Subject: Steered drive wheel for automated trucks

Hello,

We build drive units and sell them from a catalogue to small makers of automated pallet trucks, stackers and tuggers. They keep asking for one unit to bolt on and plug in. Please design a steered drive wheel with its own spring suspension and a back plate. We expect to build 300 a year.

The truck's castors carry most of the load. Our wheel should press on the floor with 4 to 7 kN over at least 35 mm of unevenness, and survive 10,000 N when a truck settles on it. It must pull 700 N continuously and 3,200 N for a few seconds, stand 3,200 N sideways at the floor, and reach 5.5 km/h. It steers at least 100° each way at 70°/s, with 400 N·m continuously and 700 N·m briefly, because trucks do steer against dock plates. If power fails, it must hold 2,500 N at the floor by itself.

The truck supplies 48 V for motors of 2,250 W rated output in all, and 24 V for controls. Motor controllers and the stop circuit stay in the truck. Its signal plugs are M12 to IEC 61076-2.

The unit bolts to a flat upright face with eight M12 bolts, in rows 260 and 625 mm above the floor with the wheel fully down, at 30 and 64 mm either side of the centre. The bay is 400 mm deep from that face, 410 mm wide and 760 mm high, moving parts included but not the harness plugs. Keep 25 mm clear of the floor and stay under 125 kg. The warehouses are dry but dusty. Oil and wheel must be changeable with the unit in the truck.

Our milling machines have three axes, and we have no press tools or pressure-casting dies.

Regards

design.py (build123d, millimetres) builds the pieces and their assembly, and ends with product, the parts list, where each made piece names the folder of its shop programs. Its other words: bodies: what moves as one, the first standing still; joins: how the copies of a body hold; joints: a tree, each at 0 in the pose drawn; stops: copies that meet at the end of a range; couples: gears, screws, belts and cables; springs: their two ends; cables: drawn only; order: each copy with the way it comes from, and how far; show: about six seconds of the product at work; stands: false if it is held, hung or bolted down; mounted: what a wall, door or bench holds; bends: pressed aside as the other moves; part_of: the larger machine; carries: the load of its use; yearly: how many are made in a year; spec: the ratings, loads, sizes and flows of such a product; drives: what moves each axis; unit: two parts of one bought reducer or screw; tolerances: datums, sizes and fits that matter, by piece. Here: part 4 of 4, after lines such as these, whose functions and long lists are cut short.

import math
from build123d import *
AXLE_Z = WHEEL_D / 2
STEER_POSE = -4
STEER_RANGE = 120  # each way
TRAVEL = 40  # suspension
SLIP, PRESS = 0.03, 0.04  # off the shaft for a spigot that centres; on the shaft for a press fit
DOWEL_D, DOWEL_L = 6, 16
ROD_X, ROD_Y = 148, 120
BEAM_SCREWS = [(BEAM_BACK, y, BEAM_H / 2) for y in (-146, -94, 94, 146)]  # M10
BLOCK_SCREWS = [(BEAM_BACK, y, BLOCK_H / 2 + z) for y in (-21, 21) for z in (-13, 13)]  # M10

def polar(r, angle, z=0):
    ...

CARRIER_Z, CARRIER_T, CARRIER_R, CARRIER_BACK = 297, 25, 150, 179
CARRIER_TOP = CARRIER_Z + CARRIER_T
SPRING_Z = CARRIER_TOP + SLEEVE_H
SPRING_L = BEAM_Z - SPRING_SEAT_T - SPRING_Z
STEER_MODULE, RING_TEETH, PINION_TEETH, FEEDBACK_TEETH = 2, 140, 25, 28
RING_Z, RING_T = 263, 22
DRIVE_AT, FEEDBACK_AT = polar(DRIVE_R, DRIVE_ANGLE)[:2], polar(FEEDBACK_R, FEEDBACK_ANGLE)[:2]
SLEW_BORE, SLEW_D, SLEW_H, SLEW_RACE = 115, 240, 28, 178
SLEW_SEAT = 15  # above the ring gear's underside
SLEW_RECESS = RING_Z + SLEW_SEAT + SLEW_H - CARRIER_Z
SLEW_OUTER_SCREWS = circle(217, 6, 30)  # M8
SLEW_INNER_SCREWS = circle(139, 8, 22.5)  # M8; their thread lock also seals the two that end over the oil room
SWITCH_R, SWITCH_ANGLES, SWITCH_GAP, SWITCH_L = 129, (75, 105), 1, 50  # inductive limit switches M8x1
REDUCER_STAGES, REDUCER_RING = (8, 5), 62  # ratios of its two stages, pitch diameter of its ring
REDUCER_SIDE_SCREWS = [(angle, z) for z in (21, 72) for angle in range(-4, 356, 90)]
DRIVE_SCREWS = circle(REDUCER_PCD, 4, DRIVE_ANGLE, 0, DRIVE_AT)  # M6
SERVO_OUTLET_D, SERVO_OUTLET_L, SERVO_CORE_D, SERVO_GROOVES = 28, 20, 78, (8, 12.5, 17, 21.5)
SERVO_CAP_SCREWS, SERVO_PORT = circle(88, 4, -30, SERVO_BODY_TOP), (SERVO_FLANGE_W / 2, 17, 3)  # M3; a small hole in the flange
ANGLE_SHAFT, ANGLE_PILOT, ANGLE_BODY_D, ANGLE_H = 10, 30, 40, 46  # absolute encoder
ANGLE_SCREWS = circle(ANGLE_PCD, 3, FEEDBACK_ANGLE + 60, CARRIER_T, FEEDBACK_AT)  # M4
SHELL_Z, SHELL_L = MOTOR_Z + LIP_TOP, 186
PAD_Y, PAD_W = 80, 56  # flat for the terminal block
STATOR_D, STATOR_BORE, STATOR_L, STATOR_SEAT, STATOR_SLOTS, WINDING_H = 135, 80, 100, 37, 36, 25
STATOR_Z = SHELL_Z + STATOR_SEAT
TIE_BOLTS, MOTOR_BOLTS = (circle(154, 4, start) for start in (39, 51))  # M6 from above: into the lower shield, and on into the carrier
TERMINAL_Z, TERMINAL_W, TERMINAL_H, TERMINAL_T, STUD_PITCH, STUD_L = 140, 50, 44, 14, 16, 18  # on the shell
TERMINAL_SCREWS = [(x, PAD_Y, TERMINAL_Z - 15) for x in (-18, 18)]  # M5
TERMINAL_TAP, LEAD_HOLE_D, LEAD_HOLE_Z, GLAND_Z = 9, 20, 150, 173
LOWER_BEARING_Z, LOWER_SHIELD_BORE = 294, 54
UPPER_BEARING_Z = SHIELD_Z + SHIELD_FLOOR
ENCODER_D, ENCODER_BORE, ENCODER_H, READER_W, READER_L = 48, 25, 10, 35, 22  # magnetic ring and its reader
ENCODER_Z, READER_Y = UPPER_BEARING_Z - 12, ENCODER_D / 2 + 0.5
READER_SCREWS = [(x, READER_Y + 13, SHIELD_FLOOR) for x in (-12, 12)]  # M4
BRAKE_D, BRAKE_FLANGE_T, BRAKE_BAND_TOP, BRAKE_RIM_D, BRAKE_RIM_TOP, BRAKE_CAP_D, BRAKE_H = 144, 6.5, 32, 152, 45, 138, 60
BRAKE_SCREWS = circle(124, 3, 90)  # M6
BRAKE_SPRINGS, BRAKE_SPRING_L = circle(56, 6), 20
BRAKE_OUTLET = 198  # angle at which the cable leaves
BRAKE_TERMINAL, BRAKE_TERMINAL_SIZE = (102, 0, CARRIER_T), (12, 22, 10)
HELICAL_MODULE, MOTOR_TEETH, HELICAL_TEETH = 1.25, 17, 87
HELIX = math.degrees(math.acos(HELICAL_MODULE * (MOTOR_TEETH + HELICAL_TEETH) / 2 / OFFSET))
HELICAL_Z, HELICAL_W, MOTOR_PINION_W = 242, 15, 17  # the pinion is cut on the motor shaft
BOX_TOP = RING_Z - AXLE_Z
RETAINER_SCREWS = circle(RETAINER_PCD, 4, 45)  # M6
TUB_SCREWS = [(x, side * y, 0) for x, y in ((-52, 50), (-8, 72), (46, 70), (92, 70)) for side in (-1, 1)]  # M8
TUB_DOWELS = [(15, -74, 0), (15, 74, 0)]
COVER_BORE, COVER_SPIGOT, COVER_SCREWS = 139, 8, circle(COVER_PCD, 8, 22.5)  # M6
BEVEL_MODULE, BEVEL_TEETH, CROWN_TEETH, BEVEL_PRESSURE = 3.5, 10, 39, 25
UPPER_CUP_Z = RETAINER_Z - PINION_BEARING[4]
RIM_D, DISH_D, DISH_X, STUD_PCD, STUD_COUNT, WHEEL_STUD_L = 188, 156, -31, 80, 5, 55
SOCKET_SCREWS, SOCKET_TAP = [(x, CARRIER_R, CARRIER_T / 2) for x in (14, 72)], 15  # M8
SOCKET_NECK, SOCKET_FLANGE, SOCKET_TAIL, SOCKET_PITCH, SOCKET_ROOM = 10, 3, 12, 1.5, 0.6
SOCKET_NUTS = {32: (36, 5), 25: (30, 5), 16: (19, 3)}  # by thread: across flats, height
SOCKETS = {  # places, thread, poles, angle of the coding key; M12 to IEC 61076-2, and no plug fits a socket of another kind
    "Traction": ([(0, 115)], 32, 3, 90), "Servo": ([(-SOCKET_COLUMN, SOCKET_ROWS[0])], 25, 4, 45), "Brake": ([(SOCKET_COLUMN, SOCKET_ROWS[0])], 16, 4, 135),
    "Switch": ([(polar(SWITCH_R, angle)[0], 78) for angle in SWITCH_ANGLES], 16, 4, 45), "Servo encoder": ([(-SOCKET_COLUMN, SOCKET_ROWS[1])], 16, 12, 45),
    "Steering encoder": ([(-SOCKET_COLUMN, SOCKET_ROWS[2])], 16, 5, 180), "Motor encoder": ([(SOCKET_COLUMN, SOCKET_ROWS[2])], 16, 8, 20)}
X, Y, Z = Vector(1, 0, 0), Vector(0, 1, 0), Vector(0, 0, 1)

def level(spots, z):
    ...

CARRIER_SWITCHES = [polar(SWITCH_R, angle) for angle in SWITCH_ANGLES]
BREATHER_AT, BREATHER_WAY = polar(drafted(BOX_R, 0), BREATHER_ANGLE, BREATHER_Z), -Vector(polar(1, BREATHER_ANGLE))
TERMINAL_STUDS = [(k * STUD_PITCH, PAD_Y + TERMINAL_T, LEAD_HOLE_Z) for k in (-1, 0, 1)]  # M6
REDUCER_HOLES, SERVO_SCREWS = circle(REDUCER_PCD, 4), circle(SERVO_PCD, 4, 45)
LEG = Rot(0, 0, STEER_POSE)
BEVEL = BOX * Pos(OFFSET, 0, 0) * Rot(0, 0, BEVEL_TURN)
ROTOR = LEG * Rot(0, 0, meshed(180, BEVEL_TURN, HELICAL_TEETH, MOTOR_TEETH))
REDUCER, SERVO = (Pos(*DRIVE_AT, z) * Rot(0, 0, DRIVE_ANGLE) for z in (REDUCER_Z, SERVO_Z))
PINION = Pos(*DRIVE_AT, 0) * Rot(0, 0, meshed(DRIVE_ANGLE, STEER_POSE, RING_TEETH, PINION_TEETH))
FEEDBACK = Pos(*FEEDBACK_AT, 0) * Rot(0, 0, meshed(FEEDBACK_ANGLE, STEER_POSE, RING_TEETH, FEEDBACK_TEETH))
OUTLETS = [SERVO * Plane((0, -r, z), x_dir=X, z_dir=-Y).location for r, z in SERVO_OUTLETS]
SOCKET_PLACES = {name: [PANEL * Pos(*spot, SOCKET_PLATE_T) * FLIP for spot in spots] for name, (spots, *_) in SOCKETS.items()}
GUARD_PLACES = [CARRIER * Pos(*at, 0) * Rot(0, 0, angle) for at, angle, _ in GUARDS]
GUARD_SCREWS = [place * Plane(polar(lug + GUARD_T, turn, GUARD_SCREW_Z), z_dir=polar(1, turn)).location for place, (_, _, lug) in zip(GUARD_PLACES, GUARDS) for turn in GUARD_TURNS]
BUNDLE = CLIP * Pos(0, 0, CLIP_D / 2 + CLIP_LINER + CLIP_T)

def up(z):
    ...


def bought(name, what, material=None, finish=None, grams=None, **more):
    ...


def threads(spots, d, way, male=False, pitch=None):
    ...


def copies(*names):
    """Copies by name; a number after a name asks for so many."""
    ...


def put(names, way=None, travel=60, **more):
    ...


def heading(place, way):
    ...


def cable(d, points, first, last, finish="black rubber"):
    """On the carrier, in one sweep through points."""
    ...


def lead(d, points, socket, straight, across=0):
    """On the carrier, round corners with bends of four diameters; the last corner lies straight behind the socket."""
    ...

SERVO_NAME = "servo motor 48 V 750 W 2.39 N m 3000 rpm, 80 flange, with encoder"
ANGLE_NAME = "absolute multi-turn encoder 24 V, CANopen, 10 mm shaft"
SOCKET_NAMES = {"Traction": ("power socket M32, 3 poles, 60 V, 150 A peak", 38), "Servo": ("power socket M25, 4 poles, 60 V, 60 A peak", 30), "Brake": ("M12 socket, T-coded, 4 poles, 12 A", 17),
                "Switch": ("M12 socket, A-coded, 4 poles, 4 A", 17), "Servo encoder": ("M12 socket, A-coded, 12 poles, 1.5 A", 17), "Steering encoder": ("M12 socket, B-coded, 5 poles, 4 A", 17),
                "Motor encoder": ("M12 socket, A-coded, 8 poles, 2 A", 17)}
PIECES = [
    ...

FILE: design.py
    bought("Servo stator", SERVO_NAME, "copper and electrical steel", "copper", 1250), bought("Servo rotor", SERVO_NAME, "steel with magnets", "steel", 750),
    bought("Steering encoder", ANGLE_NAME, "aluminium", "black paint", 190), bought("Steering encoder shaft", ANGLE_NAME, "stainless steel 303", "steel", 45),
    bought("Limit switch", "inductive proximity switch M8x1, 24 V, 2 mm", "brass", "nickel", 15, threads=threads([(0, 0, 0)], 8, (SWITCH_L - 5) * Z, True, 1)),
    *[bought(f"{name} socket shell", f"{what}, rear mount, screw terminals", "brass, nickel plated", "nickel", grams, threads=threads([(0, 0, 0)], SOCKETS[name][1], SOCKET_NECK * Z, True, SOCKET_PITCH))
      for name, (what, grams) in SOCKET_NAMES.items()],
    *[bought(f"{name} socket insert", f"{what}, rear mount, screw terminals", "PA6 with gilt contacts", "black plastic", grams / 4) for name, (what, grams) in SOCKET_NAMES.items()],
    *[bought(name, f"lock nut M{thread}x1.5, {across} across flats", "brass, nickel plated", "nickel", grams, threads=threads([(0, 0, 0)], thread, height * Z, pitch=SOCKET_PITCH))
      for name, grams, (thread, (across, height)) in zip(("Traction socket nut", "Servo socket nut", "Socket nut"), (12, 11, 2.8), SOCKET_NUTS.items())]]

SOCKET_PARTS = [[f"{name} socket shell-{k + 1}", f"{name} socket insert-{k + 1}"] for name, places in SOCKET_PLACES.items() for k in range(len(places))]
SOCKET_NUT_PARTS = copies("Traction socket nut", "Servo socket nut", "Socket nut", len(SOCKET_PARTS) - 2)
BRAKE_PARTS = copies("Brake flange", "Brake armature", "Brake magnet", "Brake coil", "Brake spring", len(BRAKE_SPRINGS), "Brake dust band", "Brake cap")
REDUCER_PARTS = copies("Reducer flange", "Reducer barrel", "Reducer side screw", len(REDUCER_SIDE_SCREWS), "Reducer adapter")
SERVO_PARTS = copies("Servo flange", "Servo body", "Servo cap", "Servo feedback outlet", "Servo power outlet", "Servo stator")
STATOR_PARTS, ROTOR_PARTS, TERMINAL_PARTS = copies("Stator stack", "Stator windings"), copies("Rotor stack", "Rotor cage"), copies("Terminal block", "Terminal studs")
OUT, ACROSS = heading(LEG, X), heading(LEG, Y)
BEVEL_RATIO, HELICAL_RATIO, STEER_RATIO = CROWN_TEETH / BEVEL_TEETH, HELICAL_TEETH / MOTOR_TEETH, RING_TEETH / PINION_TEETH
HELIX_LEAD = math.pi * HELICAL_MODULE * MOTOR_TEETH / math.sin(math.radians(HELIX))
STEER_LIMITS = [-STEER_RANGE - STEER_POSE, STEER_RANGE - STEER_POSE]

ORDER = [
    put(copies("Gearbox housing")),
    put(copies("Drain plug"), -ACROSS, 20), put(copies("Level plug"), ACROSS, 20), put(copies("Filler plug"), ACROSS, 20), put(copies("Breather"), heading(LEG, -BREATHER_WAY), 20),
    # The cone spacer and the crown spacer are faced to measure: with the two shims they set preload, tooth contact and backlash.
    {"group": "pinion set", "steps": [
        put(copies("Bevel pinion")), put(copies("Pinion shim"), Z, 90), put(["Pinion bearing cone-1", "Pinion bearing cup-1"], Z, 90), put(copies("Cone spacer"), Z, 70), put(copies("Cup spacer"), Z, 70),
        put(["Pinion bearing cone-2", "Pinion bearing cup-2"], Z, 50), put(copies("Helical gear key"), heading(BEVEL, X), 20), put(copies("Bearing retainer"), Z, 40),
        put(copies("Helical gear"), Z, 30), put(["End washer-2"], Z, 20), put(["End screw-2"], Z, 25)]},
    put(["@pinion set"], Z, 110), put(copies("Retainer screw", len(RETAINER_SCREWS)), Z, 45),
    put(["Wheel bearing cup-1", "Wheel bearing cone-1"], OUT, 140), put(copies("Wheel seal"), -OUT, 100),
    put(copies("Wheel shaft"), -OUT, 210), put(copies("Crown spacer"), OUT, 115),
    {"put": copies("Crown gear key"), "path": [list(6 * Z), list(100 * OUT)]}, put(copies("Crown gear"), OUT, 100),
    put(["Wheel bearing cup-2", "Wheel bearing cone-2"], OUT, 50), put(copies("Axle washer"), OUT, 30), put(copies("Axle screw"), OUT, 50),
    {"group": "cover", "steps": [put(copies("Gearbox cover")), put(copies("Cover O-ring"), -OUT, 20), put(copies("Cover shim"), -OUT, 30)]},
    put(["@cover"], OUT, 50), put(copies("Cover screw", len(COVER_SCREWS)), OUT, 50),
    put(copies("Sealing ring"), OUT, 40), put(copies("Inspection plug"), OUT, 50), put(copies("Top O-ring"), Z, 20),
    put(copies("Ring gear dowel", len(TUB_DOWELS)), Z, 25), put(copies("Ring gear"), Z, 30), put(copies("Ring gear screw", len(TUB_SCREWS)), Z, 45), put(copies("Motor seal"), Z, 20),
    put(copies("Slewing bearing inner ring", "Slewing bearing outer ring"), Z, 30), put(copies("Slewing screw", len(SLEW_INNER_SCREWS)), Z, 50),
    {"group": "rotor", "steps": [
        put(copies("Motor shaft")), put(ROTOR_PARTS, Z, 230), put(copies("Motor encoder ring"), Z, 70), put(copies("Upper bearing inner ring", "Upper bearing outer ring"), Z, 60)]},
    {"group": "stator", "steps": [put(copies("Motor shell")), put(STATOR_PARTS, Z, 190)]},
    {"group": "upper shield", "steps": [put(copies("Upper shield")), put(copies("Motor encoder reader"), -Z, 20), put(copies("Reader screw", len(READER_SCREWS)), -Z, 25)]},
    {"group": "motor", "steps": [
        put(copies("Lower shield")), put(copies("Lower bearing inner ring", "Lower bearing outer ring"), -Z, 45), put(copies("Bore circlip"), -Z, 30), put(["@rotor"], Z, 100), put(copies("Bearing circlip"), -Z, 60),
        put(["@stator"], Z, 255), put(copies("Wave washer"), Z, 45), put(["@upper shield"], Z, 75), put(copies("Tie bolt", len(TIE_BOLTS)), Z, 260)]},
    # The servo's cap screws and the reducer's clamp screw come fitted in their units; the clamp screw is only tightened here
    {"group": "steering drive", "steps": [
        put(REDUCER_PARTS + copies("Reducer input", "Reducer stage", "Reducer output")), put(SERVO_PARTS + copies("Servo rotor"), Z, 45), put(copies("Servo screw", len(SERVO_SCREWS)), Z, 145),
        put(copies("Servo cap screw", len(SERVO_CAP_SCREWS)), Z, 50), put(copies("Clamp screw"), heading(REDUCER, X), 60), put(copies("Reducer plug"), heading(REDUCER, X), 10), put(copies("Steering pinion key"), heading(PINION, X), 15)]},
    {"group": "carrier", "steps": [
        put(copies("Carrier")), put(copies("Rod sleeve", 2), Z, 35), put(copies("Guide rod", 2), Z, 175), put(["Rod lock bolt-1"], -Y, 25), put(["Rod lock bolt-2"], Y, 25),
        put(copies("Rebound buffer", 2), -Z, 125), put(copies("Bump buffer", 2), Z, 120), put(["@steering drive"], Z, 340), put(copies("Reducer screw", len(DRIVE_SCREWS)), -Z, 65),
        put(copies("Steering encoder", "Steering encoder shaft"), Z, 65), put(copies("Steering encoder screw", len(ANGLE_SCREWS)), Z, 65)]},
    put(["@carrier"], Z, 60), put(copies("Carrier screw", len(SLEW_OUTER_SCREWS)), Z, 45),
    {"put": ["@motor"], "path": [list(16 * Z), list(385 * Z)], "lead": HELIX_LEAD, "at": [0, 0, HELICAL_Z]}, put(copies("Motor bolt", len(MOTOR_BOLTS)), Z, 270),
    put(copies("Brake key"), heading(ROTOR, X), 15), put(BRAKE_PARTS + copies("Brake disc"), Z, 45), put(copies("Brake screw", len(BRAKE_SCREWS)), Z, 80),
    put(copies("Shaft circlip"), Z, 45), put(copies("Dust plug"), Z, 20),
    put(copies("Steering pinion"), -Z, 45), put(["End washer-1"], -Z, 20), put(["End screw-1"], -Z, 25),
    {"group": "feedback gear", "steps": [put(copies("Feedback gear")), put(copies("Feedback set screw"), heading(FEEDBACK, X), 15)]}, put(["@feedback gear"], -Z, 40),
    put(copies("Pinion guard"), heading(GUARD_PLACES[0], X), 110), put(copies("Feedback guard"), heading(GUARD_PLACES[1], X), 110),
    *[put([f"Guard screw-{k + 1}"], heading(place, Z), 20) for k, place in enumerate(GUARD_SCREWS)],
    put(copies("Limit switch", 2), Z, 45), put(copies("Switch nut", 2), Z, 25), put(copies("Brake terminal"), Z, 20), put(copies("Brake terminal screw"), Z, 25),
    put(TERMINAL_PARTS, Y, 20), put(copies("Terminal screw", len(TERMINAL_SCREWS)), Y, 35), put(copies("Cable gland"), Y, 20),

    put(copies("Socket plate"), Y, 20), put(copies("Socket plate screw", len(SOCKET_SCREWS)), Y, 25),
    # Each socket is wired to its lead, pushed through the plate from behind and held by its nut.
    *[put(parts, -Y, SOCKET_NECK + 1) for parts in SOCKET_PARTS], put(SOCKET_NUT_PARTS, Y, 15), put(copies("Cable clip", "Cable clip liner"), Z, 20), put(copies("Cable clip screw"), Z, 20),
    put(copies("Spring", 2), Z, 310),
    {"group": "top beam", "steps": [put(copies("Top beam")), put(copies("Spring seat", 2), -Z, 15), put(copies("Upper bush", 2), Z, 25)]},
    # Two M10 threaded rods in the guide rods' ends pull the beam 130 down on the springs with nuts, and come out when the back plate is on.
    put(["@top beam"], Z, 140),
    *[step for k in (1, 2) for step in (
        {"group": f"guide block {k}", "steps": [put([f"Guide block-{k}"]), put([f"Lower bush-{k}"], -Z, 35), put([f"Rod wiper-{k}"], -Z, 15)]}, put([f"@guide block {k}"], -Z, 115))],
    put(copies("Back plate"), X, 30), put(copies("Beam screw", len(BEAM_SCREWS)), X, 35), put(copies("Block screw", 2 * len(BLOCK_SCREWS)), X, 35),
    put(copies("Wheel stud", STUD_COUNT), -OUT, 30),
    {"group": "wheel", "steps": [put(copies("Wheel centre")), put(copies("Tyre"), in_place="poured")]},
    put(["@wheel"], -OUT, 130), put(copies("Wheel washer", STUD_COUNT), -OUT, 35), put(copies("Wheel nut", STUD_COUNT), -OUT, 35)]

PHASE_Y, PHASE_Z = PAD_Y + TERMINAL_T + 6.5, SHELL_Z + LEAD_HOLE_Z
BRAKE_LOOP = [polar(BRAKE_RIM_D / 2, BRAKE_OUTLET, 579), polar(106, 207, 562), polar(92, 228, 534), polar(87, 254, 535), polar(86, 276, 556), polar(84, 296, 581), polar(76, 318, 594), polar(74, 348, 592), polar(79, 18, 591),
              polar(90, 40, 572), (78, 58, 540), (104, 34, 520), (122, 6, 486), (130, -14, 440), (135, -32, 385), (124, -48, 348), (106, -37, 330), (BRAKE_TERMINAL[0], -BRAKE_TERMINAL_SIZE[1] / 2, CARRIER_TOP + 5)]
SERVO_EXITS = [(place * Pos(-SERVO_OUTLET_D / 2, 0, SERVO_OUTLET_L / 2)).position for place in OUTLETS]
IN_CLIP = [[(BUNDLE * Pos(x, y, 0)).position for y in ends] for x, ends in ((4.5, (-36, 26)), (-3, (-46, 36)))]  # the corners before and behind it
SWITCH_TOPS = level(CARRIER_SWITCHES, RING_Z + RING_T + SWITCH_GAP + SWITCH_L)

product = {
    "name": "AGV drive wheel with suspension and back plate",
    "yearly": 300,
    "part_of": "automated guided vehicle",
    "stands": False,
    "mounted": copies("Back plate"),
    "pieces": {name: entry for piece in PIECES for name, entry in piece.items()},
    "bodies": {
        "frame": copies("Back plate"),
        "carrier": BRAKE_PARTS + REDUCER_PARTS + SERVO_PARTS + STATOR_PARTS + TERMINAL_PARTS + SOCKET_NUT_PARTS + sum(SOCKET_PARTS, []) + copies(
            "Socket plate", "Socket plate screw", len(SOCKET_SCREWS), "Cable clip", "Cable clip liner", "Cable clip screw",
            "Carrier", "Rod sleeve", 2, "Guide rod", 2, "Rod lock bolt", 2, "Rebound buffer", 2, "Bump buffer", 2, "Slewing bearing outer ring", "Carrier screw", len(SLEW_OUTER_SCREWS),
            "Limit switch", 2, "Switch nut", 2, "Brake terminal", "Brake terminal screw", "Lower shield", "Motor shell", "Upper shield", "Tie bolt", len(TIE_BOLTS), "Motor bolt", len(MOTOR_BOLTS),
            "Lower bearing outer ring", "Bore circlip", "Upper bearing outer ring", "Wave washer", "Motor encoder reader", "Reader screw", len(READER_SCREWS),
            "Terminal screw", len(TERMINAL_SCREWS), "Cable gland", "Brake screw", len(BRAKE_SCREWS), "Dust plug", "Reducer screw", len(DRIVE_SCREWS), "Servo screw", len(SERVO_SCREWS),
            "Servo cap screw", len(SERVO_CAP_SCREWS), "Reducer plug", "Pinion guard", "Feedback guard", "Guard screw", len(GUARD_SCREWS), "Steering encoder", "Steering encoder screw", len(ANGLE_SCREWS)),
        "leg": copies("Ring gear", "Slewing bearing inner ring", "Slewing screw", len(SLEW_INNER_SCREWS), "Ring gear screw", len(TUB_SCREWS), "Ring gear dowel", len(TUB_DOWELS), "Motor seal",
                      "Gearbox housing", "Gearbox cover", "Cover O-ring", "Cover screw", len(COVER_SCREWS), "Cover shim", "Wheel bearing cup", 2, "Wheel seal", "Pinion bearing cup", 2, "Cup spacer",
                      "Bearing retainer", "Retainer screw", len(RETAINER_SCREWS), "Sealing ring", "Inspection plug", "Filler plug", "Drain plug", "Level plug", "Breather", "Top O-ring"),
        "wheel": copies("Wheel shaft", "Wheel bearing cone", 2, "Crown spacer", "Crown gear key", "Crown gear", "Axle washer", "Axle screw", "Wheel centre", "Tyre",
                        "Wheel stud", STUD_COUNT, "Wheel washer", STUD_COUNT, "Wheel nut", STUD_COUNT),
        "bevel shaft": copies("Bevel pinion", "Pinion shim", "Pinion bearing cone", 2, "Cone spacer", "Helical gear key", "Helical gear") + ["End washer-2", "End screw-2"],
        "traction rotor": ROTOR_PARTS + copies("Motor shaft", "Lower bearing inner ring", "Upper bearing inner ring", "Motor encoder ring", "Bearing circlip", "Brake disc", "Brake key", "Shaft circlip"),
        "steering pinion": copies("Reducer output", "Steering pinion", "Steering pinion key", "End washer", "End screw"),
        "reducer stage": copies("Reducer stage"),
        "servo rotor": copies("Servo rotor", "Reducer input", "Clamp screw"),
        "feedback gear": copies("Feedback gear", "Feedback set screw", "Steering encoder shaft")},
    "joins": [
        *[[f"{piece}-{k}", seat.format(k), "press"] for k in (1, 2) for piece, seat in (
            ("Upper bush", "Top beam-1"), ("Spring seat", "Top beam-1"), ("Lower bush", "Guide block-{}"), ("Rod wiper", "Guide block-{}"), ("Guide rod", "Rod sleeve-{}"),
            ("Rebound buffer", "Guide rod-{}"), ("Bump buffer", "Guide rod-{}"), ("Ring gear dowel", "Gearbox housing-1"), ("Pinion bearing cone", "Bevel pinion-1"), ("Wheel bearing cone", "Wheel shaft-1"))],
        # MIG, all round. Below, the groove is filled. On top, a fillet of leg 10 on the half that faces the motor runs out to 3.5 at the carrier's edges. The beads aren't drawn
        *[[sleeve, "Carrier-1", "weld"] for sleeve in copies("Rod sleeve", 2)],
        *[[insert, shell, "press"] for shell, insert in SOCKET_PARTS],  # by the sockets' maker
        ["Stator stack-1", "Motor shell-1", "press"], ["Rotor stack-1", "Motor shaft-1", "press"], ["Motor encoder ring-1", "Motor shaft-1", "glue"], ["Upper bearing inner ring-1", "Motor shaft-1", "press"],
        ["Lower bearing inner ring-1", "Motor shaft-1", "press"],
        ["Motor seal-1", "Ring gear-1", "press"], ["Wheel seal-1", "Gearbox housing-1", "press"], ["Dust plug-1", "Brake cap-1", "press"],
        ["Reducer input-1", "Servo rotor-1", "clamp"], ["Tyre-1", "Wheel centre-1", "overmould"]],
    "joints": [
        {"name": "suspension", "type": "slide", "on": "frame", "moves": "carrier", "at": [ROD_X, 0, CARRIER_Z], "axis": [0, 0, 1], "range": [0, TRAVEL]},
        {"name": "steering", "type": "hinge", "on": "carrier", "moves": "leg", "at": [0, 0, RING_Z + SLEW_SEAT + SLEW_H / 2], "axis": [0, 0, 1], "range": STEER_LIMITS},
        {"name": "traction", "type": "hinge", "on": "leg", "moves": "wheel", "at": [0, 0, AXLE_Z], "axis": list(OUT)},
        {"name": "bevel shaft", "type": "hinge", "on": "leg", "moves": "bevel shaft", "at": list((BEVEL * up(UPPER_CUP_Z)).position), "axis": [0, 0, 1]},
        {"name": "traction rotor", "type": "hinge", "on": "leg", "moves": "traction rotor", "at": [0, 0, LOWER_BEARING_Z], "axis": [0, 0, 1]},
        *[{"name": name, "type": "hinge", "on": "carrier", "moves": name, "at": [*place, CARRIER_TOP], "axis": [0, 0, 1]}
          for name, place in (("steering pinion", DRIVE_AT), ("reducer stage", DRIVE_AT), ("servo rotor", DRIVE_AT), ("feedback gear", FEEDBACK_AT))]],
    "stops": [{"joint": "suspension", "at": 0, "between": ["Rebound buffer-1", "Guide block-1"]}, {"joint": "suspension", "at": TRAVEL, "between": ["Guide rod-1", "Spring seat-1"]}],
    "bends": [[f"Bump buffer-{k}", f"Spring seat-{k}"] for k in (1, 2)],
    "couples": [
        {"follows": "bevel shaft", "drive": "traction", "ratio": -BEVEL_RATIO, "between": ["Bevel pinion-1", "Crown gear-1"]},
        {"follows": "traction rotor", "drive": "bevel shaft", "ratio": -HELICAL_RATIO, "between": ["Motor shaft-1", "Helical gear-1"]},
        {"follows": "steering pinion", "drive": "steering", "ratio": -STEER_RATIO, "between": ["Steering pinion-1", "Ring gear-1"]},
        {"follows": "reducer stage", "drive": "steering pinion", "ratio": REDUCER_STAGES[1], "between": ["Reducer stage-1", "Reducer output-1"], "unit": True},
        {"follows": "servo rotor", "drive": "reducer stage", "ratio": REDUCER_STAGES[0], "between": ["Reducer input-1", "Reducer stage-1"], "unit": True},
        {"follows": "feedback gear", "drive": "steering", "ratio": -RING_TEETH / FEEDBACK_TEETH, "between": ["Feedback gear-1", "Ring gear-1"]}],
    "drives": [
        {"joint": "traction", "by": ["Stator stack-1", "Rotor stack-1"], "rated": 89, "peak": 370, "speed": 900, "brake": True, "with": "steering"},
        {"joint": "steering", "by": ["Servo stator-1", "Servo rotor-1"], "rated": 450, "peak": 800, "speed": 80}],
    "springs": [{"copy": f"Spring-{k}", "from": ["carrier", [ROD_X, side * ROD_Y, SPRING_Z]], "to": ["frame", [ROD_X, side * ROD_Y, SPRING_Z + SPRING_L]]} for k, side in ((1, -1), (2, 1))],
    # Both drives, the fuses, the contactor and the stop button are the vehicle's. Its harness, clipped to the top beam, loops down to the socket plate: no lead of the unit bends with the suspension.
    # 48 V battery, traction inverter (40 A, 150 A peak): M32 socket, three 10 mm2 phases, terminal block, windings.
    # 48 V battery, servo drive (19 A, limited to 32 A: 4 N m at the servo, 151 of the reducer's 160, 800 at the ring gear): M25 socket, 4 x 2.5 mm2, the servo's lower outlet.
    # 24 V, the inverter's brake output (1.25 A): T-coded socket, two cores, brake terminal, brake coil.
    # 24 V, the vehicle controller (0.3 A): two 4-pole sockets, limit switches; B-coded socket, steering encoder.
    # 5 V, from each drive (0.2 A): 8-pole socket, motor encoder and thermistor; 12-pole socket, the servo's upper outlet.
    # The stop button opens the 48 V contactor and the brake output: both motors lose torque and the springs close the brake.
    "cables": [
        *[lead(8, [(x, PHASE_Y, PHASE_Z - 5)], SOCKET_PLACES["Traction"][0], CARRIER_R - SOCKET_TAIL - PHASE_Y, x * 0.55) for x, _, _ in TERMINAL_STUDS],
        *[cable(3, [(x / 4, STATOR_D / 2 - 7, PHASE_Z), (x * 0.7, PAD_Y + 5, PHASE_Z)], Y, Y + X * x / 12, finish="copper") for x, _, _ in TERMINAL_STUDS],
        cable(2, [(-32, 42, STATOR_Z + STATOR_L + WINDING_H), (1 - READER_W / 2 + 9, READER_Y + 4, UPPER_BEARING_Z - 9)], Z, X),
        lead(4, [(0, READER_Y + READER_L, UPPER_BEARING_Z - 9), (0, 52, UPPER_BEARING_Z - 9), (0, 67, SHELL_Z + GLAND_Z), (0, 122, SHELL_Z + GLAND_Z), (44, 120, 490)], SOCKET_PLACES["Motor encoder"][0], 24),
        cable(6, BRAKE_LOOP, Vector(polar(1, BRAKE_OUTLET)), Y),
        lead(5, [(BRAKE_TERMINAL[0], BRAKE_TERMINAL_SIZE[1] / 2, CARRIER_TOP + 5), (BRAKE_TERMINAL[0], 22, CARRIER_TOP + 5), (96, 60, 345)], SOCKET_PLACES["Brake"][0], 30),
        *[lead(4, [(x, y, z), (x, y, z + 5)], place, 24) for (x, y, z), place in zip(SWITCH_TOPS, SOCKET_PLACES["Switch"])],
        lead(6, [(*FEEDBACK_AT, CARRIER_TOP + ANGLE_H), (*FEEDBACK_AT, 384), (-118, 84, 418)], SOCKET_PLACES["Steering encoder"][0], 54),
        lead(6, [SERVO_EXITS[0], SERVO_EXITS[0] - 44 * heading(SERVO, X), *IN_CLIP[0]], SOCKET_PLACES["Servo encoder"][0], 30),
        lead(9, [SERVO_EXITS[1], SERVO_EXITS[1] - 38 * heading(SERVO, X), *IN_CLIP[1]], SOCKET_PLACES["Servo"][0], 18)],
    "order": ORDER,
    "show": [{"move": {"traction": 360}, "seconds": 1.5, "steady": True}, {"move": {"steering": 94, "traction": 540}, "seconds": 1.5},
             {"move": {"suspension": TRAVEL, "traction": 720}, "seconds": 1, "steady": True}, {"move": {"suspension": 0, "traction": 900}, "seconds": 1, "steady": True},
             {"move": {"steering": -60, "traction": 1080}, "seconds": 2}, {"move": {"steering": 0}, "seconds": 1}],
    # The springs hold the wheel down with 5.0 to 6.2 kN, weight included, and the vehicle's castors take the rest; a load up to the rating goes through the rods' steel stops and collars.
    "carries": [{"on": ["Tyre-1"], "newtons": 10000, "way": [0, 0, 1]}],
    # The seats and dowel holes that set the helical pair's centre distance; each piece has its own cut in one set-up.
    "tolerances": {"Carrier": {"features": [{"at": [SLEW_D / 2, 0, SLEW_RECESS / 2], "size": "H8"}]},
                   "Ring gear": {"features": [{"at": [(SLEW_BORE - SLIP) / 2, 0, RING_T - 3], "size": [-0.1, 0]}, {"at": list(level(TUB_DOWELS, DOWEL_L / 4)[0]), "position": 0.03}]},
                   "Gearbox housing": {"features": [{"at": list(spot), "position": 0.03} for spot in level(TUB_DOWELS, BOX_TOP - DOWEL_L / 4)]}},
    "spec": {"grams": 105000, "volts": 48, "watts": 2250,
             "loads": [{"on": "Tyre-1", "newtons": 3200, "way": [0, 1, 0], "at": [0, 0, 0]}, {"on": "Tyre-1", "newtons": 3200, "way": [1, 0, 0], "at": [0, 0, 0]}]}}
